We inspect and survey industrial sites with our own crews, who fly the aircraft and also pay for and carry out the repairs. We need a folding coaxial eight-rotor drone that travels in a van and is ready within minutes on site.

1. It carries 8 kg. It flies 1.2 hours without payload, and at least 20 minutes with 8 kg.
2. Ready to fly without payload, it weighs at most 12.5 kg, so that one person can lift it.
3. Open, it measures at most 1.3 m each way over the rotors. Folded, it stands on a floor area of 600 by 500 mm and is at most 620 mm high. One person opens and folds it without tools.
4. It runs on our present smart packs: 240 by 90 by 77 mm, 3.1 kg, 51.8 V, 14.4 Ah, 150 A, with the contacts at one end. They are changed without tools, and none may slide out because a cover was forgotten.
5. Our payload frames hang on two fore-and-aft rods, 6 mm thick and 136 mm apart. A payload 230 mm deep and 150 mm wide must fit underneath.
6. After the loss of one motor or one pack, it still lands under control with full payload.
7. It works in rain and dust, to IP55.
8. It survives a touchdown at twice its full weight, with 100 N sideways at the ground on one side.
9. Our crews replace a propeller, a motor or an arm with hand tools and no soldering.
10. We expect 100 a year. The maker is a small precision workshop that can't lay up carbon fibre, and the volume won't pay for large moulding tools.
11. This is a premium tool: reliability and repair come before purchase price, but price still counts.

## Design

**What has to be lifted**

I start with the mass, because everything else follows from it. The budget is 3.9 kg for the aircraft and 6.2 kg for two packs, so 10.1 kg. When I add up the pieces with their cables I get about 11.3 kg, an estimate until the first one is weighed. I use that heavier figure for flight: 19.3 kg with payload, or 189 N.

Two packs hold 2 × 14.4 Ah × 51.8 V = 1,490 Wh. I estimate 26 A in empty hover, or 1,350 W, which gives 1.1 h to empty. That already misses 1.2 h, so I try other counts, with power rising as mass to the power 1.5. One pack gives 0.9 h and leaves nothing when it fails. Three give 1.15 h, only three minutes more, and bring the craft to 14.4 kg against a limit of 12.5. Two it is.

**Rotors between two size limits**

The open limit of 1.3 m would allow 25-inch propellers. They need arms of about 345 mm, which fold to more than 510 mm both ways, and only one side may pass 500. With 554 mm propellers on a 580 mm square, neighbouring discs clear by 26 mm, the open craft measures 580 + 554 = 1,134 mm, and the arms are 287 mm from hinge to rotor.

A pod gives 82 N at 5,400 rpm, so four give 328 N, 1.7 times the loaded weight. Thrust goes with speed squared, so loaded hover needs 4,100 rpm. The upper rotor takes 1.35 N m at top speed and 1.35 × (4,100/5,400)² = 0.78 N m in loaded hover. The motor, a 6007-class outrunner of 130 rpm/V, is rated 0.9 N m and 1.8 peak. At 0.073 N m/A the top torque takes about 18 A, and each speed controller carries 40 A.

If one motor dies, its pod keeps roughly half its thrust, 41 N. I cut the opposite pod to match, and the other two carry (189 − 82)/2 = 54 N each, well below 82.

**Folding four arms past each other**

Arms that fold downward would put the thrust moment, 82 N × 287 mm = 23.5 N m, straight into the latch. On upright pins the thrust bends pin and fork, and the lock only stops the swing. But the hinges are 232 mm apart along the body and the arms are 287 long, so a folded pod passes the opposite hinge by about 50 mm. At one height the arms collide. I set the rear hinges 61 mm higher and lean the front ones back by 5°, so the front pods drop about 40 mm between open and folded and go underneath. The price is that half the thrust leans back, and the craft hovers about 2.5° nose-down. The front arms must also fold first.

Each hinge is a 6 mm hardened stainless pin through a milled 7075 fork and a bushed lug of the bulkhead. The fork's cheeks are 22 mm apart at their middles, so the pin sees 23.5/0.022 = 1.07 kN at each end, or 38 MPa in shear and up to about 305 in bending. Two disc springs give 1.5 N m of friction, which holds a folded arm only up to about 0.7 g; for the van it needs a strap or catch, which isn't in the model yet. Open, a tab on the arm lies on the bulkhead's end face under a dog, clamped by a lever nut on an M5 stud. About 1 N m by hand gives 1 kN in the stud and 290 N at the dog's nose, which holds the arm with 8 N m. A 2 g jolt on the arm's estimated 0.75 kg makes 4.2 N m. The dog's heel sits in a pocket, so the lever must go back about two turns before the dog can lift and turn; a slack lever doesn't free the arm.

For the arm itself, a bought round carbon tube would save about 45 g. Its pod would then keep its angle only by glue and a screw, and both rotor axes depend on that angle. I take an investment casting in A356, 27 by 24 mm at the root and 23 by 13 at the tip, with rectangular glue seats. The highest bending stress, where the wall is 1.5 mm just beyond the root seat, is about 22 MPa. Tripled at a screw hole, that is 66 against a yield of about 165 in the T6 temper, which must still be specified. Strength isn't the problem; vibration is. I estimate the arm's first modes at 57 and 66 Hz, and hover runs from 51 to 68 Hz. So every bell and every propeller is balanced to G6.3 on the bench. This is the weak spot I watch most. A blade nicked on site undoes that balance and can shake an arm to failure in flight. Before release the arms must be stiffened until both modes lie clear above the hover speeds, and a vibration test of the whole craft must show it.

**A narrow body round two packs**

Side by side, the packs would push the hinges out and add about 75 mm to the folded width. Stacked, they add height, where the limit leaves room, so I stack them in a bay between two 1.5 mm 6061 side plates, with a bent 5052 shelf between the packs and a routed laminate floor. Milled 7075 bulkheads join the plates at both ends, and a milled cross keeps the bay's front from racking. The packs slide in from the tail onto shrouded plugs. A sprung pawl holds each one, and the pack's own pull swings the pawl further in, so the door needn't hold the packs; two sprung plungers keep it shut.

Canopy, tub and door are printed in ASA with 1.2 mm walls; a hundred sets a year don't pay for moulds. Foam strips seal them to the frame, and mesh backs the vents. The pods stay open to the rotors' air for cooling, so their controllers are potted and their plugs sealed.

The legs are bought carbon tubes in milled sockets. At touchdown each skid takes 190 N up, and one takes 100 N sideways as well. That makes 47 N m at the strut's top, or 126 MPa in a 20 by 17 mm tube. At the body it pulls the socket's foot outward with 830 N, so two cross bars tie the feet together, at 23 MPa in their weakest section.

**Power, leads and vibration**

Both packs feed one distribution board on the deck. A harness runs from a keyed plug through each hinge to the pod's two controllers. It lies in waves inside the arm with 33 mm of slack, of which a fold takes 24, and cable ties at both ends take its pull. The flight controller's tray stands on four silicone balls of 0.55 N/mm; with 79 g on them it swings at about 27 Hz, half the slowest hover speed.

**Building and mending it**

The frame comes first, then electronics, tub and legs, arms, canopy, propellers and packs. Motors and propellers are finished and balanced on the bench. A propeller comes off by four screws, a motor, once its propeller and the pod's cover are off, by four screws through its bell's windows and a plug, an arm, with the canopy off, by its pin, a cut cable tie and a plug, whose shell comes off so that the lead passes the bulkhead. Blades are changed only in matched pairs, and the propeller is then balanced again.

**Against the brief**

- Payload 8 kg: met, with 1.7 times the thrust needed.
- 1.2 h empty: missed, 1.1 h at best. The metal arms and plates cost the mass. Before release, 24-inch propellers (1,350 × 554/610 = 1,230 W) and mass saved elsewhere to pay for longer, stiffer arms must bring the hover within 1,490/1.2 = 1,240 W, with the craft still folding within 600 by 500 mm and its motors within 0.9 N m in loaded hover. That counts to empty; a fifth in reserve leaves 1.2 × 0.8 = 0.96 h, and the buyer must be told so. None of these changes is in the model yet: it still has the 554 mm propellers and the shorter arms, not yet stiffened, and no mass has been saved.
- 20 minutes with 8 kg: an estimated 60 A gives 29 minutes to empty, or 23 with a fifth in reserve; to be tested.
- Mass: about 11.3 kg by my sum against 12.5; not shown until it is weighed with the stiffer arms.
- Open size: met, 1,134 mm. Folded: met, about 480 by 410 mm and 561 high against 620, with the blades laid along the arms.
- Folding without tools: met, by four hand levers; opening within minutes is still to be timed.
- Packs: changed by hand, and held with the door off. The buyer must confirm that the present ones have the modelled contacts, shroud groove and pawl step; if not, plugs and pawls must change.
- Payload: met. The rods fit, and a payload 230 mm deep with its top at 247 hangs 17 above the ground; the struts leave 157 mm at its top, against 150.
- Motor loss: enough thrust on paper, but the surviving motor needs about 1.35 N m against a rated 0.9, so its heating over a landing must be worked out; to be tested. Pack loss: 60 A in hover against the 90 A of one pack's plug on the board; to be tested.
- IP55: to be tested, the open motors above all.
- Touchdown: the bars hold, at 23 MPa against a yield of at least 240. The struts' 126 MPa must be checked against the tube maker's strength; the whole gear, sockets included, is to be tested by dropping it.
- Repairs: met for propeller and motor. An arm needs no soldering either, but threading its new cable tie in the bulkhead is awkward; to be tested.
- Making: met; carbon parts are bought, covers printed, and no large moulds needed.
- Price: not costed; that must be done before release.

design.py (build123d, millimetres) builds the pieces and their assembly, and ends with product, the parts list, where each made piece names the folder of its shop programs. Its other words: bodies: what moves as one, the first standing still; joins: how the copies of a body hold; joints: a tree, each at 0 in the pose drawn; stops: copies that meet at the end of a range; springs: their two ends; cables: drawn only; order: each copy with the way it comes from, and how far; show: about six seconds of the product at work; carries: the load of its use; yearly: how many are made in a year; spec: the ratings, loads, sizes and flows of such a product; drives: what moves each axis; tools: tool points with their payload; balances: it walks, flies, swims or balances. Part 1 of 4:

FILE: design.py
"""Folding coaxial eight-rotor drone. The nose points to -y; left and right are as seen from the nose."""
import functools
import math

from build123d import *


# ---- Layout
WHEELBASE = 820
MOTOR_XY = WHEELBASE / 2 / math.sqrt(2)
PIN_X, PIN_Y = 62, 116  # arm hinges
FRONT_Z, REAR_Z = 404, 465  # top faces of the bulkheads at the hinges
FRONT_TILT = 5  # the front arms lean back, so that they fold under the rear ones
FRONT_FOLD, REAR_FOLD, REAR_STOW = 120, 126, 116  # the rear arms fold fully only with their lower blades turned out, and less far with them alongside
ARM_OFFSET = 8.5  # from the hinge pin to the arm's centre line
PIN_TO_POD = math.hypot(MOTOR_XY - PIN_X, MOTOR_XY - PIN_Y)
ARM_ANGLE = math.degrees(math.atan2(MOTOR_XY - PIN_Y, MOTOR_XY - PIN_X) - math.asin(ARM_OFFSET / PIN_TO_POD))
ARM_REACH = math.sqrt(PIN_TO_POD**2 - ARM_OFFSET**2)
PITCH = {2.5: 0.45, 3: 0.5, 4: 0.7, 5: 0.8, 8: 1.25}  # ISO metric coarse
CLEAR = {2.5: 2.9, 3: 3.4, 4: 4.5, 5: 5.3}
CHAMFER = 0.3

# ---- Packs and frame
PACK_L, PACK_W, PACK_H, PACK_CORNER = 240, 90, 77, 18
PACK_Y = 9
PLATE, SIDE_T = 2, 1.5
FRAME_X = 50  # outer face of the side plates
PLATE_X = FRAME_X - SIDE_T
FLOOR_Z, SHELF_Z, DECK_Z = 280, 360, 446
BAY_H = SHELF_Z - FLOOR_Z - PLATE
PACK_PLAY = BAY_H - PACK_H
TAB_Y, TAB_L, TAB_PLAY, RELIEF_D = (-58, 45), 24, 0.15, 3.2
BAR_W, BAR_H, BAR_HOLE_X, BAR_THREAD = 6, 6, 36, 7.5
LOW_BARS, HIGH_BARS = (-75, 80), (-82, -22, 36)
BARS = [(y, FLOOR_Z - BAR_H / 2) for y in LOW_BARS] + [(y, DECK_Z - BAR_H / 2) for y in HIGH_BARS]
SIDE_FRONT, SIDE_BACK, SIDE_NECK = -92, 108, 93
SIDE_OUTLINE = [(-84, 273, 2), (SIDE_BACK, 273, 3), (SIDE_BACK, 439.5, 2), (SIDE_NECK, 439.5, 3), (SIDE_NECK, 474, 3), (40, 474, 10), (6, 450, 10), (SIDE_FRONT, 450, 3),
                (SIDE_FRONT, 362, 5), (-110, 354, 4), (-110, 340, 4), (SIDE_FRONT, 328, 5), (SIDE_FRONT, 284, 3)]
SIDE_WINDOWS = [[(-84, 303), (-48, 303), (-48, 358), (-72, 358), (-84, 334)], [(8, 303), (75, 303), (75, 353), (8, 353)], [(82, 286), (101, 286), (101, 340), (82, 340)],
                [(8, 370), (99, 370), (99, 411), (30, 411), (8, 395)], [(-85, 412), (-46, 408), (-8, 437), (-85, 437)]]  # the plate stays whole behind the seals, the hangers and the leg
COAX_Y, COAX_SLOT, COAX_HOLE_D = 67, (426, 4, 12), 4  # height, width and length of the slot, which lies inside the side seal
RAIL_L, RAIL_W, RAIL_T, RAIL_Z = 180, 6, 3, (322, 416)
FLOOR_NOSE, FLOOR_WINDOWS = (45, -109), [(-66, 52, 36), (-20, 60, 20), (42, 76, 66), (93, 76, 16)]  # y, width and length
SHELF_NOSE, SHELF_BACK, SHELF_WINDOWS = (44, -113.5), 124, [(-73, 70, 50), (41, 70, 66), (98, 70, 32)]  # it stays whole between the legs
EARS, EAR_Z, EAR_LOW, EAR_R, EAR_RELIEF = [(-20, 48), (86, 12)], 351.5, 344, 2, 2  # bent down from the shelf, and bolted with the legs and the tub: y and length
BRACE_Y, BRACE_T, BRACE_W, BRACE_DEEP = -111.5, 2, 7, 11  # a cross shuts the bay's front end, so that floor, shelf and side plates take side loads in their own planes
BRACE_X, BRACE_POST_X, BRACE_FOOT, BRACE_HEAD = 39.5, 46.5, 9, 18  # inner face of its blocks, outer face of its posts, heights of the blocks
BRACE_SCREW, BRACE_BOLT_DROP, BRACE_THREAD = (43, -104.5), 13, 5
PLUG_Y, PLUG_W, PLUG_L, PLUG_H, PLUG_SCREW_X, CONTACT_X, CONTACT_D = -117, 44, 12, 10, 17, 5, 5
CUP_Y, CONTACT_L, CONTACT_TIP, PLUG_HOLE = -3.8, 8, 1, 3.2
DATA_D, DATA_L, DATA_Z, DATA_LEAD_D = 1.2, 6, (3, 7), 1.5  # CAN pins between the poles; they meet last
SHROUD, SHROUD_WALL, SHROUD_PLAY = (19, 10, 11), 2, 0.6  # keeps fingers off the pins: inside width, height and length
SHROUD_TIP, SHROUD_FUNNEL = 0.7, 1  # chamfers on the shroud and on its groove: they catch a pack that is 2.3 off, and it wanders 0.5
NUT_HOLE, NUT_BODY, NUT_SHANK = {3: 4.2, 4: 5.4}, {3: (6.3, 1.5), 4: (7.9, 2)}, 0.9  # self-clinching nuts; their screws pull them against the plate
FLUSH_HOLE, NUT_GRIP = {3: 4.4, 4: 7.4}, 0.04  # flush ones in the shelf's ears, where the pack passes
LATCH_Y, LATCH_R, LATCH_BORE, LATCH_T, LATCH_PLAY, LATCH_SWING = 117.5, 5, 6.1, 4, 0.2, 9  # a pawl on each rear corner of the shelf, one for each pack; the pack's pull swings it further in
LATCH_NOSE, LATCH_FINGER, LATCH_THUMB = (24, 2.7), (14, 2.3), (11.5, 2.5, 7.5)  # length from the pivot and thickness; the thumb piece's height
LATCH_FORK, LATCH_STEP = (7.2, 1.3), (3.5, 5)  # root and radius of the fork over the side plate; depth and height of the step in the pack
LATCH_WIRE, LATCH_COIL, LATCH_TURNS, LATCH_PITCH, LATCH_LEGS, LATCH_PRELOAD = 0.8, 3.6, 3, 0.85, (9.5, 13), 30  # its spring gives 27 N mm, and 35 with the pawl out
LATCH_X = PLATE_X - LATCH_WIRE / 2 + LATCH_COIL

# ---- Bulkheads: origin on the top face between the pins, y outward
HINGE_H, FORK_T, LUG_STEP, LUG_R, STEP_R = 25, 3, 4.05, 6, 14.5
FACE_Y, BACK_Y, CHEEK_T, CHEEK_END = 17, -4, 4, -68
CHEEK_HOLES = [(y, z) for y in (-36, -62) for z in (-6, -19)]
CHANNEL_Y, CHANNEL_ROOF, WINDOW_X = (1, 10), 6, 20  # way for the harness
WINDOW_Y, CHANNEL_W = sum(CHANNEL_Y) / 2, CHANNEL_Y[1] - CHANNEL_Y[0]
HARNESS_D, WIRE_D, LAMP_LEAD_D, PUCK_LEAD_D = 6, 4, 1.5, 4
TIE_X, TIE_RIB, TIE_HOLES_AT, TIE_HOLE_D, TIE_BAND, TIE_HEAD = 26, 4.5, 2.9, 3, (2.3, 1), (4.5, 3.5)  # a cable tie draws the harness against a rib in the channel's roof
GRIP_X, GRIP_T, GRIP_Z, GRIP_SQUEEZE = 32.5, 4, -14, 1  # next to it, foam shuts the channel round the harness
TIE_RIB_Z = GRIP_Z + HARNESS_D / 2
HARNESS_TIE, STOP_TIE = (5.6, -2.8, -GRIP_Z), (7.3, -2.8, 2.8)  # inside the loops, drawn tight: width, bottom and top
CHANNEL_PAD_T, CHAFE_STRIP = 3, (28, 24, 0.25)
PIN_D, BUSH_D, BUSH_L, BUSH_FLANGE = 6, 8, 7, (12, 1)
BUSH_GRIP = 0.04  # bushes are this much over their bores
PIN_HEAD, PIN_SOCKET = (8, 1.5), (3, 2.5)  # across and high; across flats and deep
PIN_THREAD, PIN_RELIEF = 7.3, (3.8, 1.5)  # M5
DISC, DISC_STACK = (6.2, 12.5, 0.7, 0.3), 1.5  # DIN 2093 A: bore, outside, thickness, dish; two nested give 1.3 kN at this height, and the hinge 1.5 N m of friction
STUD_X, STUD_Z, STUD_L, STUD_OUT = 21.5, -9, 25, 18.5
END_PLATE, END_SCREW = (26, 22, 1), (8, -8)
SWITCH_D = 8
CANOPY_SCREW, CANOPY_THREAD = (43, -9), 7  # on the rear bulkhead
CANOPY_LUG, CANOPY_LUG_AT, CANOPY_LUG_PITCH, CANOPY_LUG_Z = (14, 8, 14), (37.5, -2.3), 7, 10  # on the front bulkhead

# ---- Arm: origin on the pin at mid height, x toward the pod
SLEEVE_X, SLEEVE_W, SLEEVE_EDGE = (-13, 22), 28, 1.2
SLEEVE_Y = (ARM_OFFSET - SLEEVE_W / 2, ARM_OFFSET + SLEEVE_W / 2)
FORK_END, FORK_WALL, FORK_R = 18, 4, 4.5
SPIGOT, SPIGOT_L, SPIGOT_R, SPIGOT_BORE, ARM_SCREW_X = (23.2, 19.4), 25, 3, 12.1, 35
SPIGOT_ROOM, HARNESS_BUSH = (20, 12.4, 4.2), (10, 12, 5)
TAB_H, TAB_T, TAB_TIP, TAB_SEAT, TAB_SCREW_X, TAB_SCREW_Z, TAB_TOE = 16, 3, 29, 4.5, -4, (-5, 0, 5), 3
DOG_R, DOG_REACH, DOG_T, DOG_CORNER, DOG_BORE, DOG_HUB = 7, 13, 4, 3, 5.1, 2.5
DOG_SLEEVE = (7.4, 5)  # guides the dog on its stud, and the spring
HEEL, HEEL_DEPTH, HEEL_PLAY, DOG_LIFT = (3.5, 7.5), 1.5, 0.15, 1.8  # the heel lies in a pocket, so the dog can't turn until its lever is two turns off and it is lifted
LOCK_SPRING, SPRING_ROOM = (0.6, 9, 2, 10.5), (9.5, 5.5)  # wire, outside, coils, free length; it keeps the heel down and the lever from creeping
KNOB_D, KNOB_H, LEVER_L, LEVER_T, LEVER_R, LEVER_SLOT = 13, 8, 14, 4, (4.5, 2), (7.5, 14, 1.6)
LEVER_ANGLES = (-20, 0, 0, -30)
ARM_ROOT, ARM_TIP, ARM_R, ARM_DRAFT = (27, 24), (23, 13), 3, 1.5
ARM_START = SLEEVE_X[1] + 0.2
LAMP, LAMP_X, LAMP_LEAD_AT = (110, 16, 2.5), 181, (212, 4)

# ---- Pod: origin on the rotor axis between the motors, x outward
POD_X, POD_W, POD_H, POD_CORNER = (-24, 16), 34, 44, 3.5
POD_ROOM, POD_ROOM_R, POD_FLOOR, PILOT_DEPTH = (29, 34), 4.5, -21, 3.5
POD_POCKETS, POD_POCKET_R, POD_DRAIN_Y = [(-3.5, 0, 35, 12), (0, 0, 12, 29), (-18, 0, 6, 25)], 2.6, 12.3  # under each motor, between its screws
POD_NECK, ARM_Z, POD_NECK_END = (23.4, 13.4), 5, -33
POD_SPIGOT, POD_SPIGOT_L, POD_SPIGOT_R, POD_SCREW = (19.7, 9.7), 25, 2.2, (-45, 4.6)  # bonded into the arm, and screwed
POD_WAY, POD_WAY_Y, GROMMET_T = 7.6, -2.8, 2  # a grommet shuts the arm, and a cable tie behind the pod's floor takes the harness's pull
HARNESS_Y, LAMP_LEAD_Y = POD_WAY_Y - LAMP_LEAD_D / 2, POD_WAY_Y + HARNESS_D / 2
POD_RECESS, POD_RECESS_R = (20, 11, -11), 4.2  # width, height, place
POD_WINDOWS = [(-2.5, 0, 17, 15), (-1, 13, 12, 6), (-1, -13, 12, 6)]
POD_NOTCH_X, POD_NOTCH_Z, POD_NOTCH_W = (-16.5, 11.5), 13, 6  # arches, open toward the motors
POD_WINDOW_DEPTH, POD_NOTCH_DEPTH, POD_WINDOW_R = 7.5, 1.5, 2
COVER_PLAN, COVER_H, COVER_WALL, COVER_SCREW, COVER_TONGUE = [(16, 17), (22, 17), (33, 10)], 40, 1.5, (11, -5), (10.7, 14.3, 21, 7)
COVER_BOSS, COVER_FACET = (8.3, 15.4), 2.5  # inner face and height of the screws' bosses
PHASE_X, PHASE_PITCH, PHASE_SLOT = 27.5, 2.4, (8, 30)  # the slots are open toward the frame, so the cover slides on over the leads
ESC, ESC_X, ESC_SCREW_X, ESC_THREAD = (34, 20, 8), -1, 7, 4.5  # its whole cooling face lies on the frame, in heat paste
PHASE_PLUG, FEED_PLUG, PLUG_NOSE = (12, 5, 5), (9, 5.5, 6), 4  # width, height and length of the plugs' grips; both stand out of the pod's mouth, under the cover
FEED_Y, FEED_LEAD_Y, FEED_LEAD_D, CAPACITOR = -2.8, -4, 3, (8, 16, 9.5)  # the feed plug's lead leaves at its side; the capacitor's diameter, length and place
ARM_L = ARM_REACH + POD_NECK_END - ARM_START
ARM_BORES = [(0, 23.5, 19.7), (27, 23.5, 19.7), (ARM_L - 33, 20.6, 11.6), (ARM_L - 27, 20, 10), (ARM_L, 20, 10)]  # a wall of 1.5 between two parallel seats

# ---- Motor and propeller: heights from the middle of the pod
BEARING_D, BEARING_BORE, BEARING_W, BEARING_Z = 16, 8, 5, (22.5, 33.5)  # 688; the lower outer ring is bonded and takes the thrust
PRELOAD, PRELOAD_GAP = (12, 15.8, 0.7), 0.5  # the upper outer ring floats on a wave washer
PILOT_D, PILOT_H, BASE_D, BASE_TOP, BASE_SHOULDER, BASE_WEB_D = 20, 1.5, 40, 36, (42, 27.5, 29), 14.4
MOTOR_PCD, BASE_SEAT_Z, BASE_ROOM_D, BASE_VENT = 30, 27.6, 37.4, (8.2, 26)  # 4 x M4 motor face; width and angle of the vents
SLOTS, POLES, COIL_R, COIL, COIL_Z = 24, 28, (21.2, 29.6), (5, 11), 32.5
MOTOR_D, YOKE_BORE, YOKE_Z, MAGNET_R = 67, 64, (28, 38), 30.2
BELL_UNDER, BELL_TOP, BELL_RIM, BELL_REGISTER, BELL_BOSS, BELL_FLAT_R = 39, 43.5, 40.5, (60.6, 36.5), (12, 46), 14
BELL_WINDOW, BELL_EYE = (12.6, 30.2, 22), [(19.5, 0), (29.3, -9.3), (29.3, 9.3)]  # inner and outer radius, and width
SHAFT_HEAD, SHAFT_END, SHAFT_THREAD, END_WASHER = (10.5, 1.5), 23, 9, (4.3, 10, 1)  # the shaft ends inside the lower bearing, so the washer always seats on its ring
HUB_R, HUB_T, HUB_PCD, HUB_POCKET, PAD_R, PAD_TOP = 14, 6, 20, (14, 25.8, 2.5), 8, 54  # 4 x M3 propeller face; the pocket's inner and outer diameter, and depth
BELL_TRIM, HUB_TRIM = (1.5, 1.2, 7), (3, 5, 1.5)  # balancing putty between two magnets and inside the hub's rim; the balancer gives its place and amount
PIVOT_R, PIVOT_D, PIVOT_SEAT, PIVOT_BORE, PIVOT_L = 21, 6, 2, 4.1, 8  # the screw clamps bridge, sleeve and hub solid, and a disc spring sets the blade's friction
WASHER_D, WASHER_T, ROOT_R, ROOT_T, ROOT_BUSH_D, ROOT_BUSH_L = 14, 0.5, 9.5, 4.4, 8, 4
BLADE_SPRING = (6.2, 12.5, 0.35, 0.45)  # DIN 2093 C: bore, outside, thickness, dish; in its 0.6 of room it seats the root with 110 N, and holds the blade with 0.1 N m
BLADE_Z = PAD_TOP + WASHER_T + ROOT_T / 2
BRIDGE_Z = PAD_TOP - PIVOT_SEAT + PIVOT_L
BRIDGE_T, BRIDGE_WAIST, BRIDGE_EYE, BRIDGE_SLOT = 4, 4, (6.5, 9, 1), (4.5, 14.2, 3.8, 1.3)  # the slot is a triangle: point, base, half width, corners
CAP_D, CAP_SEAT, CAP_H, CAP_ROOM = 11, 2, 4, (9, 2.6)
BLADE_EDGE = 0.6
BLADE_ROWS = [  # from the pivot: leading edge, trailing edge, thickness, pitch angle
    (0, 8, -8, 3.6, 0), (11, 8.5, -8.5, 3.6, 1), (22, 10.5, -11, 3.6, 8), (36, 13, -17, 3.5, 16), (52, 15, -23, 3.3, 19), (72, 16, -25, 3.1, 18),
    (100, 16, -23, 2.8, 14), (140, 15, -18.5, 2.5, 11), (180, 13.5, -14, 2.2, 9.5), (215, 12, -10.5, 1.9, 8.5), (236, 10.5, -8.5, 1.7, 8),
    (246, 8, -8, 1.5, 8), (252, 3.5, -8, 1.3, 8), (256, -3, -8, 1.1, 8)]
PARKED = [(177, 94.5, 101.5), (134, 6, 7), (12, 88.5, 85.5), (79, 175, 173), (70, 3.5, 5.5), (-26, -102, -98), (110, 177, 174), (-11, -89, -85.5)]
BLADE_SWING = 142  # to each side of its radial place, until it meets hub or bridge
CLOCKWISE = [True, False, False, True, False, True, True, False]

# ---- Covers
WALL = 1.2
CANOPY_ROWS = [  # y, half width, height of the shoulder, half width and height of the crease, crown
    (-140, 54, 428, 29, 434, 0.4), (-117, 54, 452, 32.5, 459, 0.5), (-100, 54, 464, 36, 477, 1), (-75, 54, 479, 40, 498, 2), (-52, 54, 490, 42, 512, 3),
    (-20, 54.5, 501, 43, 524, 4), (10, 55, 503, 43, 527, 4), (45, 56, 496, 41, 522, 4), (80, 56, 484, 38, 504, 3), (105, 56, 476, 38, 488, 2), (136, 56, 467, 38, 470.5, 1)]
CANOPY_BASE, NOSE_Y, NOSE_Z, NOSE_LEAN, NOSE_HALF, NOSE_CORNER = 390, -133.5, 410, 19, 32, 48
CANOPY_TAIL = [(33, 132.5, 12), (49, 121, 22), (58, 98, 0)]
RIM_GAP, RIM_RISE = 1, (-46, 44)
SCOOP_X, SCOOP_W, SCOOP_R = 39.5, 20, 5
FRONT_SCOOP, REAR_SCOOP, RECESS = (502, 516, -100, -34), (489, 505, 120, 46), (490, 504, 120, 70)  # floor, roof, mouth, end
SCOOP_LIP_R, SCOOP_RISE = 0.4, 25  # the lips of scoops and recess are rounded; inside, their walls rise to the skin
RECESS_W, VENT, VENT_INSET = 35, (10, 6), 0.92
POST_X, POST_Y, POST_FOOT, POST_H, POST_D, POST_BOSS_D = 33, (-17, 39), 535, 8, 6, 8
PUCK_D, PUCK_H, PUCK_Y, PUCK_LENS = 68, 16, 13, (9, 7, 1.2)
SCREW_WELL_D, SCREW_SEAT, LUG_SEAT, LUG_PLAY = 6.4, 3, 2.5, 0.1
NOSE_LIP = [(32.5, 21.5, 4), (53, -1, 4), (53, -12)]  # in the front bulkhead's plan
HULL_X, HULL_FRONT, HULL_NOSE, HULL_BACK, NECK_Y = 54, -135, (32, -112), 141, 133  # the rear lower blades pass the door by 6.5
BELLY_Z, CHIN_Z, LEDGE_Z, BELLY_FRONT, BELLY_BACK = 271, 297, 392, -104, 128
DRAIN_D, DRAIN_Y = 3, (-98, 104)
HULL_RIM = [(-140, 379), (-46, 370.5), (44, 438), (160, 438)]
SEAM_Y, SEAM_GAP = 112, 0.3
LAP_L, LAP_T, LAP_PLAY = 3.5, 1.2, 0.3  # the door's lip inside the tub
NECK_R = 12
BLISTER_X = 70
BLISTER_BASE = [(-76, 298), (129, 298), (129, 374), (108, 390), (30, 390), (-76, 358)]
BLISTER_TOP = [(-70, 302), (118, 302), (118, 358), (97, 374), (34, 374), (-70, 343)]
FOOT_D, FOOT_X, FOOT_Y, FOOT_Z = 22, 42, (-106, 98), 267
BELLY_RIBS = (-20, -12, -4, 4, 12, 20)
OUTLET_Y, OUTLET_Z, OUTLET_D, OUTLET_L, OUTLET_BOSS = -119, 280, 8, 10, 12  # the payload's socket in the chin
FRONT_LOUVRES, DOOR_LOUVRES, LOUVRE_HOLE = (56, (314, 357)), (88, (308, 368)), 2
LOUVRE_RIB, LEDGE_R = (1.6, 1.6), 3.5  # height and place of the rib along each band
LOUVRE_DEPTH, MESH_T, MESH_GLUE, MESH_H, MESH_DROP, VENT_MESH = 1.2, 0.3, 0.08, 8, 1.5, (14, 10)  # water-shedding mesh behind every slit and vent
PANEL = (15, 48, 333, 2.5)  # recess in each corner face: width, height, place, depth
PLUNGER_Y, PLUNGER_Z, PLUNGER_PIN, PLUNGER_TRAVEL, PLUNGER_LEAD = EARS[1][0], 328, 4, 6, 0.8
PLUNGER_INSERT, PLUNGER_BOSS = (8, 12.7), 15
WALL_BOSS, WALL_SEAT, WALL_RIB = 9, 4, 2  # over each plunger the tub's wall is screwed to the frame, and a rib joins the two bosses
TONGUE_X, TONGUE_H, TONGUE_Y, TONGUE_WEB = (50.3, 56.8), 20, 64, 16
TONGUE_TIP, TONGUE_RAMP = 1, 25  # the ramp lifts the plunger as the door is pushed shut
PAD, PAD_Z, PAD_SQUEEZE = (40, 5, 5), (292, 380), 1.5  # one for each pack, of soft EPDM sponge (70 kPa when squeezed): 28 N on the door
GASKET_W, GASKET_T = 3, 1.5  # on both bulkheads and under the front one
GASKET_PATH = [(31, 15.5), (45.5, -2.5), (49.5, -10), (52, -16), (52, -22.5)]  # in a bulkhead's plan
SEAL_W, SEAL_T, SEAL_RING, SEAL_LAND = 5, 3, 3.5, 1.8  # between the side plates and the covers, whose walls are this thick there
SEAL_START, SEAL_END = (-96, -84, 377.2), (88, 109, 440.7)  # the tub's seal rises to each bulkhead, and ends against the gasket and the door: from, to and height
DOOR_ROOF, DOOR_ROOF_T = [(45.6, 108.3), (45.6, 111.3), (27.3, 129.6)], 2  # inner edge of the door's top flange, round the upper pack's corner
DOOR_SEAL, DOOR_SEAL_T = [(33, 133), (47.4, 113), (48.3, 110.9), (50.5, 108.3)], 3  # outer edge of the seal on it, which the folding arms pass

# ---- Landing gear
SKID_X, SKID_Z, SKID_L, SKID_D, SKID_WALL = 191, 14, 334, 15, 1.5  # stock carbon tubes
LEG_Y, LEG_ANGLE, STRUT_D, STRUT_WALL, STRUT_FROM, STRUT_L = -20, 23.5, 20, 1.5, 16, 258
PLUG_D, LEG_SPIGOT, LEG_SCREW, LEG_BORE = 16.8, 28, 18, 10
TEE_L, TEE_D, TEE_BLOCK, SKID_BORE = 80, 19, 12, SKID_D + 0.25
COLLAR_L, LEG_WEB, LEG_HOLE_Y = 7, 352, (-16, 16)
LEG_FOOT, LEG_FOOT_T, LEG_WAIST = (40, 273, 363), 4, (285, 342)  # its top is bolted to the shelf, and two cross bars tie its bottom to the other leg
LEG_ROOM, LEG_WALL = (297, 358, 14, 4.2), 2.5  # a pocket from the inside, along the leg: from, to, width, corners; the wall left outside it
LEG_HOLES, TIE_HOLES = ([(y, z) for y in LEG_HOLE_Y] for z in (EAR_Z, FLOOR_Z - BAR_H / 2))
BRACKET_HOLES, ANTENNA_PIVOT = [(66, 305), (63, 316)], (96, 278)
ANTENNA, ANTENNA_ANGLES = (18, 6, 121), (15, 25)
BUFFER_D, BUFFER_L, BUFFER_END, BUFFER_GROOVES, BUFFER_RING_D = 28, 28, 5, (7.5, 21), 25
HANGER_Y, HANGER_X, HANGER_Z, HANGER_FOOT, HANGER_T, HANGER_PITCH = (-56, 56), 68, 291.5, (24, 11, 4.5), 4, 15
ROD_SLOT, LOOP_R, LOOP_DROP, ROD_WAY = 6.2, 7.3, 14.5, 6.8  # for 6 mm payload rods, which pass through the leg sockets
PAYLOAD_Z = 247  # under the belly, between the rods

# ---- Avionics
BOARD, BOARD_Y, BOARD_R, SPACER_H = (84, 72, 1.6), (HIGH_BARS[0] + HIGH_BARS[1]) / 2, 3, 6
BOARD_HOLES = [(x, y - BOARD_Y) for x in (-BAR_HOLE_X, BAR_HOLE_X) for y in HIGH_BARS[:2]]
BOARD_Z = DECK_Z + PLATE + SPACER_H
PACK_SOCKETS, ARM_SOCKETS = [(0, -1), (0, 12)], {"front": (22, 10), "rear": (27, 20.5)}  # on top of the board; for the arms, the right one
PACK_PLUS = (-1, 1)  # the side of each pack socket's plus pole: the packs lie opposite ways up
POWER_PLUG = {"pack": (21, 10.5, 11, 5.4), "arm": (20, 8.5, 13, 4.4)}  # length, width, pitch of the poles, their holes
SOCKET_H, GRIP_H = 12, 10
BOARD_SOCKETS, OUTLET_SOCKET = {"power 1": (-12, 30.5), "power 2": (12, 30.5), "signals": (0, 22)}, (37, 7)
CONTROLLER, CONTROLLER_CUBE = (44, 66, 14), (38, 20)
DECK_OUTLINE = [(-41, -88, 5), (41, -88, 5), (41, 102, 5), (14, 102, 4), (14, 64, 4), (-41, 64, 5)]
DECK_WINDOWS = [(0, BOARD_Y, 60, 52), (0, 22, 38, 68)]
DAMPER_D, DAMPER_WALL, DAMPER_H, TRAY_Y = 13, 0.7, 14, 28  # hollow balls of 0.55 N/mm: the tray swings at 27 Hz up and down and 11 Hz sideways, and the slowest hover is 51 Hz
DAMPER_HOLE, DAMPER_BORE, DAMPER_LIP = 5, 3, (7.4, 1.5)
DAMPERS = [(x, y) for x in (-26, 26) for y in (2, 54)]
TRAY = (62, 68)
TRAY_Z = DECK_Z + PLATE + DAMPER_H
RADIO, RADIO_AT = (22, 38, 12), (28, 82)


# ---- Sketches and features that the pieces share
def outline(points, plane=Plane.XY):
    """A face through corners (x, y) or (x, y, radius)."""
    edges, ends = [], []
    for before, (x, y, *r), after in zip([points[-1], *points], points, [*points[1:], points[0]]):
        at = Vector(x, y)
        a, b = (Vector(*before[:2]) - at).normalized(), (Vector(*after[:2]) - at).normalized()
        half = math.acos(max(-1, min(1, a.dot(b)))) / 2
        if r and r[0] > 0:
            ends.append((at + a * (r[0] / math.tan(half)), at + b * (r[0] / math.tan(half))))
            edges.append(Edge.make_three_point_arc(ends[-1][0], at + (a + b).normalized() * (r[0] / math.sin(half) - r[0]), ends[-1][1]))
        else:
            ends.append((at, at))
    edges += [Edge.make_line(a[1], b[0]) for a, b in zip(ends, [*ends[1:], ends[0]]) if (a[1] - b[0]).length > 1e-5]
    face = Face(Wire(edges))
    return (face if face.normal_at().Z > 0 else -face).transform_shape(plane.reverse_transform)


def box(x, y, w, h, r=0):
    return [(x - w / 2, y - h / 2, r), (x + w / 2, y - h / 2, r), (x + w / 2, y + h / 2, r), (x - w / 2, y + h / 2, r)]


def both_sides(half):
    return [*half, *((-x, *rest) for x, *rest in reversed(half))]


def inset(points, t):
    """The corners of a polygon whose sides lie t further in."""
    turn = math.copysign(1, sum(a[0] * b[1] - b[0] * a[1] for a, b in zip(points, [*points[1:], points[0]])))
    out = []
    for before, (x, y, *r), after in zip([points[-1], *points], points, [*points[1:], points[0]]):
        a, b = (Vector(x, y) - Vector(*before[:2])).normalized(), (Vector(*after[:2]) - Vector(x, y)).normalized()
        shift = Vector(-a.Y - b.Y, a.X + b.X) * (turn * t / (1 + a.dot(b)))
        out.append((x + shift.X, y + shift.Y, r[0] - math.copysign(t, a.cross(b).Z * turn) if r and r[0] else 0))
    return out


def band(path, left, right):
    """The outline of a strip along an open path, so far to its left and to its right."""
    runs = [(Vector(b) - Vector(a)).normalized() for a, b in zip(path, path[1:])]
    sides = [Vector(-a.Y - b.Y, a.X + b.X) / (1 + a.dot(b)) for a, b in zip([runs[0], *runs], [*runs, runs[-1]])]
    one, other = ([(x + side.X * t, y + side.Y * t) for (x, y), side in zip(path, sides)] for t in (left, -right))
    return [*other, *reversed(one)]


def circle_of(pcd, count, start=0):
    return [(pcd / 2 * math.cos(a := math.radians(start + 360 * k / count)), pcd / 2 * math.sin(a)) for k in range(count)]


def across(y):
    """The plane of x and z at that y; it faces -y."""
    return Plane.XZ.offset(-y)


def prisms(shapes, plane, amount, mode=Mode.ADD):
    extrude([outline(points, plane) for points in shapes], amount=abs(amount), dir=plane.z_dir * math.copysign(1, amount), mode=mode)


def prism(points, plane, amount, mode=Mode.ADD):
    prisms([points], plane, amount, mode)


def discs(plane, points, d, amount, mode=Mode.ADD):
    extrude([Face(Wire.make_circle(d / 2, Plane(plane.from_local_coords(q), plane.x_dir, plane.z_dir))) for q in points], amount=abs(amount),
            dir=plane.z_dir * math.copysign(1, amount), mode=mode)


def holes(plane, points, d, depth):
    discs(plane, points, d, -depth, Mode.SUBTRACT)


def tapped(plane, points, m, depth):
    """Blind threads, with room for the tap under them."""
    holes(plane, points, m, depth)
    holes(plane, points, m - PITCH[m], depth + 3 * PITCH[m])


def turned(profile, mode=Mode.ADD):
    revolve(outline(profile, Plane.XZ), Axis.Z, mode=mode)


def on_arm(a, b):
    """A point of the open arm, in its bulkhead's plan."""
    c, s = math.cos(math.radians(ARM_ANGLE)), math.sin(math.radians(ARM_ANGLE))
    return PIN_X + a * c - b * s, a * s + b * c


def from_bulkhead(x, y):
    c, s = math.cos(math.radians(ARM_ANGLE)), math.sin(math.radians(ARM_ANGLE))
    return (x - PIN_X) * c + y * s, y * c - (x - PIN_X) * s


def on_leg(t, out=0):
    """A point t up the right leg from its skid, as x and z."""
    c, s = math.cos(math.radians(LEG_ANGLE)), math.sin(math.radians(LEG_ANGLE))
    return SKID_X - t * s + out * c, SKID_Z + t * c + out * s


def spot(place, x=0, y=0, z=0):
    return tuple(round(v, 4) for v in (place * Pos(x, y, z)).position)


def way(place, x=0, y=0, z=0):
    return tuple(round(v, 6) for v in (place * Pos(x, y, z)).position - place.position)


# ---- Places. Corners: front left, front right, rear left, rear right. Rotors: upper and lower of each corner.
END = {"front": Pos(0, -PIN_Y, FRONT_Z) * Rot(-FRONT_TILT, 0, 0) * Rot(0, 0, 180), "rear": Pos(0, PIN_Y, REAR_Z)}
CORNERS = [("front", 1), ("front", -1), ("rear", -1), ("rear", 1)]
PIN = [END[e] * Pos(s * PIN_X, 0, 0) for e, s in CORNERS]
SLEEVE = [p * Pos(0, 0, -HINGE_H / 2) * Rot(0, 90 - 90 * s, 0) * Rot(0, 0, ARM_ANGLE) for p, (e, s) in zip(PIN, CORNERS)]
ARM = [p * Pos(0, ARM_OFFSET, 0) * Rot(90 - 90 * s, 0, 0) for p, (e, s) in zip(SLEEVE, CORNERS)]
POD = [p * Pos(ARM_REACH, 0, -ARM_Z) for p in ARM]
HEADING = [180 + ARM_ANGLE, -ARM_ANGLE, 180 - ARM_ANGLE, ARM_ANGLE]
MOTOR = [p * Rot(flip, 0, 0) for p in POD for flip in (0, 180)]
ROTOR = [POD[k // 2] * Rot(0, 0, PARKED[k][0] - HEADING[k // 2]) * Rot(180 * (k % 2), 0, 0) for k in range(8)]
PIVOT = [r * Pos(x, 0, 0) for r in ROTOR for x in (PIVOT_R, -PIVOT_R)]
BLADE = [PIVOT[b] * Pos(0, 0, BLADE_Z) * Rot(180 * (b // 2 % 2), 0, 0) * Rot(0, 0, PARKED[b // 2][1 + b % 2] - PARKED[b // 2][0]) for b in range(16)]
FACE = {e: p * Pos(0, FACE_Y, -HINGE_H / 2) * Rot(-90, 0, 0) for e, p in END.items()}  # z out of the end face
LOCK = [FACE[e] * Pos(s * STUD_X, -STUD_Z - HINGE_H / 2, 0) for e, s in CORNERS]
SIDES = (-1, 1)
SIDE = [Rot(0, 0, 90 - 90 * s) for s in SIDES]
LEG = [Pos(0, LEG_Y, 0) * side * Pos(SKID_X, 0, SKID_Z) * Rot(0, -LEG_ANGLE, 0) for side in SIDE]  # z up the strut
CHEEK_SCREWS = [spot(END[e], 0, y, z)[1:] for e in END for y, z in CHEEK_HOLES]
LEG_SCREWS, TIES = ([(LEG_Y + y, z) for y, z in places] for places in (LEG_HOLES, TIE_HOLES))
HANGER_SCREWS = [(y + s * HANGER_PITCH / 2, HANGER_Z) for y in HANGER_Y for s in SIDES]
BRACE_SCREWS, BRACE_BOLT, WALL_SCREW = [(s * BRACE_SCREW[0], BRACE_SCREW[1]) for s in SIDES], (BRACE_SCREW[1], SHELF_Z - BRACE_BOLT_DROP), (PLUNGER_Y, EAR_Z)
ON_SHELF = [Pos(0, 0, SHELF_Z) * Rot(0, 180, 0), Pos(0, 0, SHELF_Z + PLATE)]  # for the lower and the upper pack
LATCH = [p * Pos(LATCH_X, LATCH_Y, 0) for p in ON_SHELF]
EDGE_X = PLATE_X - 0.05  # of floor and shelf
POSTS = [(s * POST_X, y) for y in POST_Y for s in SIDES]
CANOPY_SCREWS = [END["rear"] * Pos(s * CANOPY_SCREW[0], CANOPY_SCREW[1], 0) for s in SIDES]
CANOPY_LUGS = [Pos(s * CANOPY_LUG_AT[0], CANOPY_LUG_AT[1], 0) * Rot(0, 0, 90 + s * (90 - NOSE_CORNER)) for s in SIDES]
LUG_FACES = [END["front"] * lug * Pos(0, -s * CANOPY_LUG[1] / 2, CANOPY_LUG_Z) * Rot(90 * s, 0, 0) for s, lug in zip(SIDES, CANOPY_LUGS)]  # z out through the canopy


# ---- Frame
def make_side_plate():
    """Drawn in the product's y and z."""
    with BuildPart() as p:
        prism(SIDE_OUTLINE, Plane.XY, SIDE_T)
        top = Plane.XY.offset(SIDE_T)
        prisms([[(*q, 5) for q in window] for window in SIDE_WINDOWS], top, -SIDE_T, Mode.SUBTRACT)
        slot = PLATE + TAB_PLAY
        prisms([box(y, FLOOR_Z + PLATE / 2, TAB_L + slot, slot, slot / 2) for y in TAB_Y], top, -SIDE_T, Mode.SUBTRACT)
        holes(top, CHEEK_SCREWS, NUT_HOLE[4], SIDE_T)
        holes(top, HANGER_SCREWS, NUT_HOLE[3], SIDE_T)
        holes(top, [*LEG_SCREWS, BRACE_BOLT], CLEAR[4], SIDE_T)
        holes(top, [*BARS, *TIES, WALL_SCREW], CLEAR[3], SIDE_T)
        prism(box(COAX_Y, *COAX_SLOT, COAX_SLOT[1] / 2), top, -SIDE_T, Mode.SUBTRACT)
    return p.part


def make_floor():
    """Has two tabs into each side plate, and lies on the cross bars."""
    with BuildPart() as p:
        tabs = [q for y in TAB_Y for q in ((EDGE_X, y - TAB_L / 2), (FRAME_X, y - TAB_L / 2), (FRAME_X, y + TAB_L / 2), (EDGE_X, y + TAB_L / 2))]
        prism(both_sides([(*FLOOR_NOSE, 3), (EDGE_X, BRACE_SCREW[1], 3), *tabs, (EDGE_X, SIDE_BACK, 3)]), Plane.XY, PLATE)
        top = Plane.XY.offset(PLATE)
        holes(top, [(s * EDGE_X, y + k * (TAB_L + RELIEF_D) / 2) for s in SIDES for y in TAB_Y for k in SIDES], RELIEF_D, PLATE)
        holes(top, BRACE_SCREWS, CLEAR[3], PLATE)
        prisms([box(0, *window, 7) for window in FLOOR_WINDOWS], top, -PLATE, Mode.SUBTRACT)
    return p.part


EAR_X = PLATE_X - PLATE - EAR_R  # where the ears' bends begin
EAR_NUTS = {4: LEG_SCREWS, 3: [WALL_SCREW]}


def shelf_top():
    """The flat of the shelf, up to its bends."""
    with BuildPart() as p:
        front, side = LATCH_Y - LATCH_R, LATCH_X + LATCH_R
        prism(both_sides([(PLUG_W / 2 + 2, PLUG_Y - PLUG_L / 2, 3), (*SHELF_NOSE, 3), (EDGE_X, BRACE_SCREW[1], 3), (EDGE_X, front, 1), (side, front, 4),
                          (side, LATCH_Y + LATCH_R, 4), (EAR_X, SHELF_BACK, 4)]), Plane.XY, PLATE)
        top = Plane.XY.offset(PLATE)
        for s in SIDES:
            prisms([box(s * PLATE_X, y, 2 * (PLATE_X - EAR_X), length + EAR_RELIEF) for y, length in EARS], top, -PLATE, Mode.SUBTRACT)
            prisms([box(s * PLATE_X, y + k * (length + EAR_RELIEF) / 2, 2 * (PLATE_X - EAR_X + EAR_RELIEF), EAR_RELIEF, EAR_RELIEF / 2) for y, length in EARS for k in SIDES], top, -PLATE, Mode.SUBTRACT)
        holes(top, [(s * PLUG_SCREW_X, PLUG_Y) for s in SIDES], PLUG_HOLE, PLATE)
        holes(top, BRACE_SCREWS, CLEAR[3], PLATE)
        holes(top, [(s * LATCH_X, LATCH_Y) for s in SIDES], PIVOT_BORE, PLATE)
        prisms([box(0, *window, 10) for window in SHELF_WINDOWS], top, -PLATE, Mode.SUBTRACT)
    return p.part


def make_shelf():
    with BuildPart() as p:
        add(shelf_top())
        low, inner = EAR_LOW - SHELF_Z, PLATE_X - PLATE
        ear = [(EAR_X - 1, 0), (inner, 0, EAR_R), (inner, low), (PLATE_X, low), (PLATE_X, PLATE, EAR_R + PLATE), (EAR_X - 1, PLATE)]
        for s in SIDES:
            for y, length in EARS:
                prism([(s * x, *rest) for x, *rest in ear], across(y + length / 2), length)
            for m, places in EAR_NUTS.items():
                holes(Plane.YZ.offset(s * (inner + PLATE / 2) + PLATE / 2), [(y, z - SHELF_Z) for y, z in places], FLUSH_HOLE[m], PLATE)
    return p.part


def make_bay_brace():
    """Stands on the floor, at z = 0, and carries the shelf; its blocks reach aft beside the lower pack's corners."""
    with BuildPart() as p:
        front, post, foot, head, r = across(BRACE_Y - BRACE_T), BRACE_POST_X - BRACE_T, BRACE_FOOT, BAY_H - BRACE_HEAD, 2.6
        outside = [(BRACE_X, 0), (BRACE_POST_X, 0), (BRACE_POST_X, head - 4, r), (PLATE_X, head), (PLATE_X, BAY_H), (BRACE_X, BAY_H)]
        middle, slope = BAY_H / 2, (BAY_H / 2 - foot) / BRACE_X
        rise = BRACE_W / 2 * math.hypot(1, slope)
        half = [(BRACE_X, middle - rise - slope * BRACE_X, r), *outside, (BRACE_X, middle + rise + slope * BRACE_X, r)]
        prism([(0, middle - rise, r), *half, (0, middle + rise, r), *both_sides(half)[len(half):]], front, -BRACE_T)
        for s in SIDES:
            window = [(rise / slope, middle, r), (post, middle + rise - slope * post, r), (post, head, r), ((head - middle + rise) / slope, head, r)]
            prism([(s * x, *rest) for x, *rest in window], front, -BRACE_T, Mode.SUBTRACT)
            prism([(s * x, *rest) for x, *rest in (*outside, (BRACE_X, head), (post, head, r), (post, foot, r), (BRACE_X, foot))], front, -BRACE_T - BRACE_DEEP)
            holes(Plane.YZ.offset(s * (BRACE_X + PLATE_X) / 2 + (PLATE_X - BRACE_X) / 2), [(BRACE_SCREW[1], BAY_H - BRACE_BOLT_DROP)], 4, PLATE_X - BRACE_X)
        tapped(Plane((0, 0, 0), (-1, 0, 0), (0, 0, -1)), BRACE_SCREWS, 3, BRACE_THREAD)
        tapped(Plane.XY.offset(BAY_H), BRACE_SCREWS, 3, BRACE_THREAD)
    return p.part


def swung(x, y):
    """A point of a pawl that is held out along its side plate, as it lies when the pawl is in."""
    return tuple(Vector(x, y).rotate(Axis.Z, -LATCH_SWING))[:2]


def make_pack_latch():
    """A pawl about its pivot. Its fork straddles the side plate's rear edge, which stops it both ways."""
    with BuildPart() as p:
        (nose, thick), (finger, wide), (thumb, pad, high), (root, r) = LATCH_NOSE, LATCH_FINGER, LATCH_THUMB, LATCH_FORK
        inner, outer, lean = PLATE_X - LATCH_X, FRAME_X - LATCH_X, math.radians(LATCH_SWING)
        tip = swung(inner - thick, -nose)
        back = [((inner + y * math.sin(lean)) / math.cos(lean), y) for y in (tip[1], -root)]
        prism([tip, back[0], (*back[1], r), (outer, -root, r), (outer, -finger), (outer + wide, -finger, 1), (outer + wide, -LATCH_R, r), (LATCH_R, -LATCH_R, 3), (LATCH_R, LATCH_R, 4),
               (inner + pad, LATCH_R, r), (inner + pad, thumb), (inner, thumb), (inner, LATCH_R, 3), (*swung(inner - thick, 0), 3)], Plane.XY, LATCH_T)
        prism([(inner, thumb), (inner, thumb - LATCH_R), (inner + pad, thumb - LATCH_R), (inner + pad, thumb)], Plane.XY, high)
        holes(Plane.XY.offset(LATCH_T), [(0, 0)], LATCH_BORE, LATCH_T)
    return p.part


def make_latch_spring():
    """One leg bears on the pawl's thumb piece, the other on the side plate."""
    with BuildPart() as p:
        high = LATCH_TURNS * LATCH_PITCH
        turned(box(LATCH_COIL, high / 2, LATCH_WIRE, high + LATCH_WIRE))
        discs(across(0), [(-LATCH_COIL, 0)], LATCH_WIRE, -LATCH_LEGS[0])
        discs(across(0), [(-LATCH_COIL, high)], LATCH_WIRE, LATCH_LEGS[1])
    return p.part


DECK_HOLES = [(s * BAR_HOLE_X, y) for y in HIGH_BARS for s in SIDES]


def make_deck():
    with BuildPart() as p:
        prism(DECK_OUTLINE, Plane.XY, PLATE)
        top = Plane.XY.offset(PLATE)
        holes(top, DECK_HOLES, CLEAR[3], PLATE)
        holes(top, DAMPERS, DAMPER_HOLE, PLATE)
        prisms([box(*window, 8) for window in DECK_WINDOWS], top, -PLATE, Mode.SUBTRACT)
    return p.part


def make_tray():
    with BuildPart() as p:
        prism(box(0, TRAY_Y, *TRAY, 6), Plane.XY, PLATE)
        holes(Plane.XY.offset(PLATE), DAMPERS, DAMPER_HOLE, PLATE)
        prism(box(0, TRAY_Y, 24, 44, 8), Plane.XY, PLATE, Mode.SUBTRACT)
    return p.part


def make_cross_bar():
    with BuildPart() as p:
        Box(2 * PLATE_X, BAR_W, BAR_H)
        holes(Plane.XY.offset(BAR_H / 2), [(s * BAR_HOLE_X, 0) for s in SIDES], 3, BAR_H)
        for s in SIDES:
            tapped(Plane((s * PLATE_X, 0, 0), z_dir=(s, 0, 0)), [(0, 0)], 3, BAR_THREAD)
    return p.part


def make_pack_rail():
    with BuildPart() as p:
        Box(RAIL_T, RAIL_L, RAIL_W)
    return p.part


FORK_ROOT, HEEL_X = SLEEVE_X[0] - 0.3, HEEL[0] / 2 - DOG_R
MOUTH = [(38.5, CHANNEL_Y[0], 6), (*on_arm(FORK_ROOT - 4, LUG_R), 4.2), on_arm(-2, LUG_R), (on_arm(-2, LUG_R)[0], CHANNEL_Y[1])]

def bulkhead(end):
    """A bar with a hinge lug and a cheek at each end, and a channel for the harness in its underside."""
    root = FORK_ROOT
    corner = on_arm(root, (FACE_Y - on_arm(root, 0)[1]) / math.cos(math.radians(ARM_ANGLE)))
    cheek = FRAME_X + CHEEK_T
    lug = [(*on_arm(root, LUG_R), 4.2), (*on_arm(LUG_R, LUG_R), LUG_R)]
    inside = [(FRAME_X, CHEEK_END, 1), (FRAME_X, -22, 4.2), (32, BACK_Y, 6)]
    lug += [(*on_arm(LUG_R, -LUG_R), LUG_R), (cheek, on_arm(LUG_R, -LUG_R)[1] - (on_arm(LUG_R, -LUG_R)[0] - cheek) * math.tan(math.radians(ARM_ANGLE)), 4.2)]
    prism(both_sides([(*corner, 3), *lug, (cheek, CHEEK_END, 1), *inside]), Plane.XY, -HINGE_H)
    under = Plane.XY.offset(-HINGE_H)
    for s in SIDES:
        fork = [(s * x, y) for x, y in (on_arm(root, 0), on_arm(LUG_R + 2, 0), on_arm(LUG_R + 2, STEP_R), on_arm(root, STEP_R))]
        for plane, depth in ((Plane.XY, -LUG_STEP), (under, LUG_STEP)):
            discs(plane, [(s * PIN_X, 0)], 2 * STEP_R, depth, Mode.SUBTRACT)
            prism(fork, plane, depth, Mode.SUBTRACT)
    holes(Plane.XY, [(s * PIN_X, 0) for s in SIDES], BUSH_D, HINGE_H)
    beyond = [(TIE_X + TIE_RIB / 2, CHANNEL_Y[0], 4.2), *MOUTH, (TIE_X + TIE_RIB / 2, CHANNEL_Y[1], 4.2)]
    prisms([box(0, WINDOW_Y, 2 * TIE_X - TIE_RIB, CHANNEL_W, 4.2), *([(s * x, *rest) for x, *rest in beyond] for s in SIDES)], under, HINGE_H - CHANNEL_ROOF, Mode.SUBTRACT)
    prisms([box(s * TIE_X, WINDOW_Y, 3 * TIE_RIB, CHANNEL_W) for s in SIDES], under, HINGE_H + TIE_RIB_Z, Mode.SUBTRACT)
    holes(Plane.XY, [(s * TIE_X, WINDOW_Y + k * TIE_HOLES_AT) for s in SIDES for k in SIDES], TIE_HOLE_D, -TIE_RIB_Z)
    face = Plane((0, FACE_Y, 0), (-1, 0, 0), (0, 1, 0))
    wall = FACE_Y - CHANNEL_Y[1]
    tapped(face, [(s * STUD_X, STUD_Z) for s in SIDES], 5, wall + 2.5 * PITCH[5])
    w, h = (size + 2 * HEEL_PLAY for size in HEEL)
    prisms([box(s * (STUD_X + HEEL_X), STUD_Z, w, h, w / 2) for s in SIDES], face, -HEEL_DEPTH, Mode.SUBTRACT)
    for s in SIDES:
        holes(Plane.YZ.offset(s * (FRAME_X + CHEEK_T / 2) + CHEEK_T / 2), CHEEK_HOLES, CLEAR[4], CHEEK_T)
    if end == "front":
        prism(box(0, WINDOW_Y, 2 * WINDOW_X, CHANNEL_W, 4.2), Plane.XY, -CHANNEL_ROOF, Mode.SUBTRACT)
        holes(face, [(s * END_SCREW[0], END_SCREW[1] - 2) for s in SIDES], 2.5, wall)
        holes(Plane.XY, [spot(lug, CANOPY_LUG_PITCH)[:2] for lug in CANOPY_LUGS], 3, CHANNEL_ROOF)
    else:
        prism(box(0, BACK_Y, 2 * WINDOW_X, 2 * (CHANNEL_Y[0] - BACK_Y) + 2), under, HINGE_H - CHANNEL_ROOF, Mode.SUBTRACT)
        holes(face, [(0, -HINGE_H / 2)], SWITCH_D, wall)
        tapped(Plane.XY, [(s * CANOPY_SCREW[0], CANOPY_SCREW[1]) for s in SIDES], 3, CANOPY_THREAD)


def make_front_bulkhead():
    with BuildPart() as p:
        bulkhead("front")
    return p.part


def make_rear_bulkhead():
    with BuildPart() as p:
        bulkhead("rear")
    return p.part


def make_harness_grommet():
    """Stands across the channel, with the harness at its origin."""
    with BuildPart() as p:
        prism(box(0, -(HINGE_H + CHANNEL_ROOF) / 2 - GRIP_Z, CHANNEL_W, HINGE_H - CHANNEL_ROOF), Plane.XY.offset(-GRIP_T / 2), GRIP_T)
        holes(Plane.XY.offset(GRIP_T / 2), [(0, 0)], HARNESS_D - GRIP_SQUEEZE, GRIP_T)
    return p.part


def make_channel_pad():
    """Floors the channel from the grommet to the arm's sleeve."""
    with BuildPart() as p:
        x, end = GRIP_X + GRIP_T, FORK_ROOT - 0.5
        prism([(TIE_X, CHANNEL_Y[0]), *MOUTH, (TIE_X, CHANNEL_Y[1])], Plane.XY.offset(-CHANNEL_PAD_T / 2), CHANNEL_PAD_T)
        prisms([box(0, 0, 2 * x, 40), [on_arm(a, b) for a, b, r in box(end + 20, 10, 40, 40)]], Plane.XY.offset(-CHANNEL_PAD_T / 2), CHANNEL_PAD_T, Mode.SUBTRACT)
    return p.part


END_HOLES = [(s * END_SCREW[0], -(END_SCREW[1] - 2) - HINGE_H / 2) for s in SIDES]


def make_nose_plate():
    with BuildPart() as p:
        prism(box(0, 0, *END_PLATE[:2], 2), Plane.XY, END_PLATE[2])
        holes(Plane.XY.offset(END_PLATE[2]), END_HOLES, CLEAR[2.5], END_PLATE[2])
    return p.part


def make_tail_plate():
    with BuildPart() as p:
        prism(box(0, 0, *END_PLATE[:2], 2), Plane.XY, END_PLATE[2])
        holes(Plane.XY.offset(END_PLATE[2]), [(0, 0)], SWITCH_D + 0.4, END_PLATE[2])
    return p.part


# ---- Arm hinge and lock
def make_arm_sleeve():
    with BuildPart() as p:
        (x0, x1), (y0, y1) = SLEEVE_X, SLEEVE_Y
        prism(box(ARM_OFFSET, 0, SLEEVE_W, HINGE_H), Plane.YZ.offset(x0), x1 - x0)
        chamfer(p.edges().filter_by(Axis.X), SLEEVE_EDGE)
        prism([(x0, y0), (-5, y0), (x0, 3)], Plane.XY.offset(-HINGE_H / 2), HINGE_H, Mode.SUBTRACT)
        prism(box(ARM_OFFSET, 0, *SPIGOT, SPIGOT_R), Plane.YZ.offset(x1), SPIGOT_L)
        half = HINGE_H / 2 - FORK_T
        prism([(x0, -half), (FORK_END, -half, FORK_R), (FORK_END, half, FORK_R), (x0, half)], across(y0), -(SLEEVE_W - FORK_WALL), Mode.SUBTRACT)
        prism(box(ARM_OFFSET, 0, *SPIGOT_ROOM), Plane.YZ.offset(x1), SPIGOT_L, Mode.SUBTRACT)
        holes(Plane.YZ.offset(x1 + SPIGOT_L), [(ARM_OFFSET, 0)], SPIGOT_BORE, x1 + SPIGOT_L - FORK_END + FORK_R)
        holes(Plane.XY.offset(HINGE_H / 2), [(0, 0)], PIN_D, HINGE_H)
        holes(Plane.XY.offset(HINGE_H / 2), [(ARM_SCREW_X, ARM_OFFSET)], 3, HINGE_H)
        holes(across(y1 - FORK_WALL), [(TAB_SCREW_X, z) for z in TAB_SCREW_Z], 2.5, FORK_WALL)
    return p.part


def make_lock_tab():
    """Lies on the bulkhead's end face when the arm is open."""
    with BuildPart() as p:
        x0, y0 = SLEEVE_X[0], SLEEVE_Y[1]
        heel = (x0, (FACE_Y - on_arm(x0, 0)[1]) / math.cos(math.radians(ARM_ANGLE)))
        back = TAB_SCREW_X - 5.5
        shoulder = (back, (FACE_Y + TAB_T - on_arm(back, 0)[1]) / math.cos(math.radians(ARM_ANGLE)))
        prism([(x0, y0), (TAB_TOE, y0), (TAB_TOE, y0 + TAB_SEAT, 1), (back, y0 + TAB_SEAT, 2.6), shoulder,
               from_bulkhead(TAB_TIP, FACE_Y + TAB_T), from_bulkhead(TAB_TIP, FACE_Y), (*heel, 2.6)], Plane.XY.offset(-TAB_H / 2), TAB_H)
        holes(across(y0), [(TAB_SCREW_X, z) for z in TAB_SCREW_Z], CLEAR[2.5], TAB_SEAT)
    return p.part


def make_lock_dog():
    """A strap clamp: its heel bears in the bulkhead's pocket, its nose on the tab."""
    with BuildPart() as p:
        under = Plane.XY.offset(TAB_T)
        prism(box((DOG_REACH - DOG_R) / 2, 0, DOG_REACH + DOG_R, 2 * DOG_R, DOG_CORNER), under, DOG_T)
        r, corner = HEEL[1] / 2, HEEL[0] / 2
        prism([(-DOG_R, -r, corner), (r, -r, r), (r, r, r), (-DOG_R, r, corner)], under, -DOG_HUB)
        prism(box(HEEL_X, 0, *HEEL, corner), under, -TAB_T - HEEL_DEPTH)
        discs(under.offset(DOG_T), [(0, 0)], *DOG_SLEEVE)
        holes(under.offset(DOG_T + DOG_SLEEVE[1]), [(0, 0)], DOG_BORE, DOG_SLEEVE[1] + DOG_T + DOG_HUB)
    return p.part


def make_lock_lever():
    with BuildPart() as p:
        discs(Plane.XY, [(0, 0)], KNOB_D, KNOB_H)
        hub, tip = LEVER_R
        prism([(0, -hub + 1), (LEVER_L + tip, -tip, tip - 0.1), (LEVER_L + tip, tip, tip - 0.1), (0, hub - 1)], Plane.XY.offset(KNOB_H), LEVER_T)
        discs(Plane.XY.offset(KNOB_H), [(0, 0)], 2 * hub, LEVER_T)
        holes(Plane.XY.offset(KNOB_H + LEVER_T), [(0, 0)], 5, KNOB_H + LEVER_T)
        discs(Plane.XY, [(0, 0)], *SPRING_ROOM, Mode.SUBTRACT)
        a, b, w = LEVER_SLOT
        prism(box((a + b) / 2, 0, b - a, w, w / 2), Plane.XY.offset(KNOB_H), LEVER_T, Mode.SUBTRACT)
    return p.part


def make_lock_spring():
    with BuildPart() as p:
        wire, outside = LOCK_SPRING[:2]
        turned(box((outside - wire) / 2, SPRING_ROOM[1] / 2, wire, SPRING_ROOM[1]))
    return p.part


PIN_FIT = PIN_D - 0.01  # g6
PIN_SHOULDER = 0.3 - HINGE_H - DISC_STACK
PIN_END, PIN_DRILLED = PIN_SHOULDER - PIN_THREAD, PIN_SOCKET[1] + 0.5


def pin_profile(stock=0):
    r, (head, high), (relief, wide) = PIN_FIT / 2 + stock, PIN_HEAD, PIN_RELIEF
    return [(0, high), (head / 2 - 0.5, high), (head / 2, high - 0.5), (head / 2, 0), (r, 0), (r, PIN_SHOULDER + 0.2 + stock), (r - 0.2 - stock, PIN_SHOULDER),
            (relief / 2, PIN_SHOULDER), (relief / 2, PIN_SHOULDER - wide), (2.5, PIN_SHOULDER - wide), (2.5, PIN_END + 0.5), (2, PIN_END), (0, PIN_END)]


def make_hinge_pin():
    with BuildPart() as p:
        turned(pin_profile())
        holes(Plane.XY.offset(PIN_HEAD[1]), [(0, 0)], PIN_SOCKET[0], PIN_DRILLED)
        key_socket(PIN_HEAD[1], *PIN_SOCKET)
    return p.part


# ---- Arm and pod
def arm_section(x, w, h):
    lean = h / 2 * math.tan(math.radians(ARM_DRAFT))
    return outline(both_sides([(w / 2 - lean, -h / 2, ARM_R), (w / 2, 0), (w / 2 - lean, h / 2, ARM_R)]), Plane.YZ.offset(x))


def arm_outside():
    with BuildPart() as p:
        loft([arm_section(0, *ARM_ROOT), arm_section(ARM_L, *ARM_TIP)], ruled=True)
    return p.part


def arm_bore():
    with BuildPart() as p:
        loft([outline(box(0, 0, w, h, 2), Plane.YZ.offset(x)) for x, w, h in ARM_BORES], ruled=True)
    return p.part


ARM_HOLES = [(ARM_SCREW_X - ARM_START, 0, 3.1), (ARM_L - POD_NECK_END + POD_SCREW[0], POD_SCREW[1], 4.1), (LAMP_LEAD_AT[0] - ARM_START, LAMP_LEAD_AT[1], 3.1)]  # in the underside: x, y, diameter


def arm_half_height(x):
    return (ARM_ROOT[1] + (ARM_TIP[1] - ARM_ROOT[1]) * x / ARM_L) / 2


def make_arm():
    with BuildPart() as p:
        add(arm_outside())
        add(arm_bore(), mode=Mode.SUBTRACT)
        for x, y, d in ARM_HOLES:
            holes(Plane.XY, [(x, y)], d, ARM_ROOT[1])
    return p.part


MOTOR_SCREWS, ESC_SCREWS = circle_of(MOTOR_PCD, 4, 45), [(s * ESC_SCREW_X, 0) for s in SIDES]
SPIGOT_END = POD_NECK_END - POD_SPIGOT_L
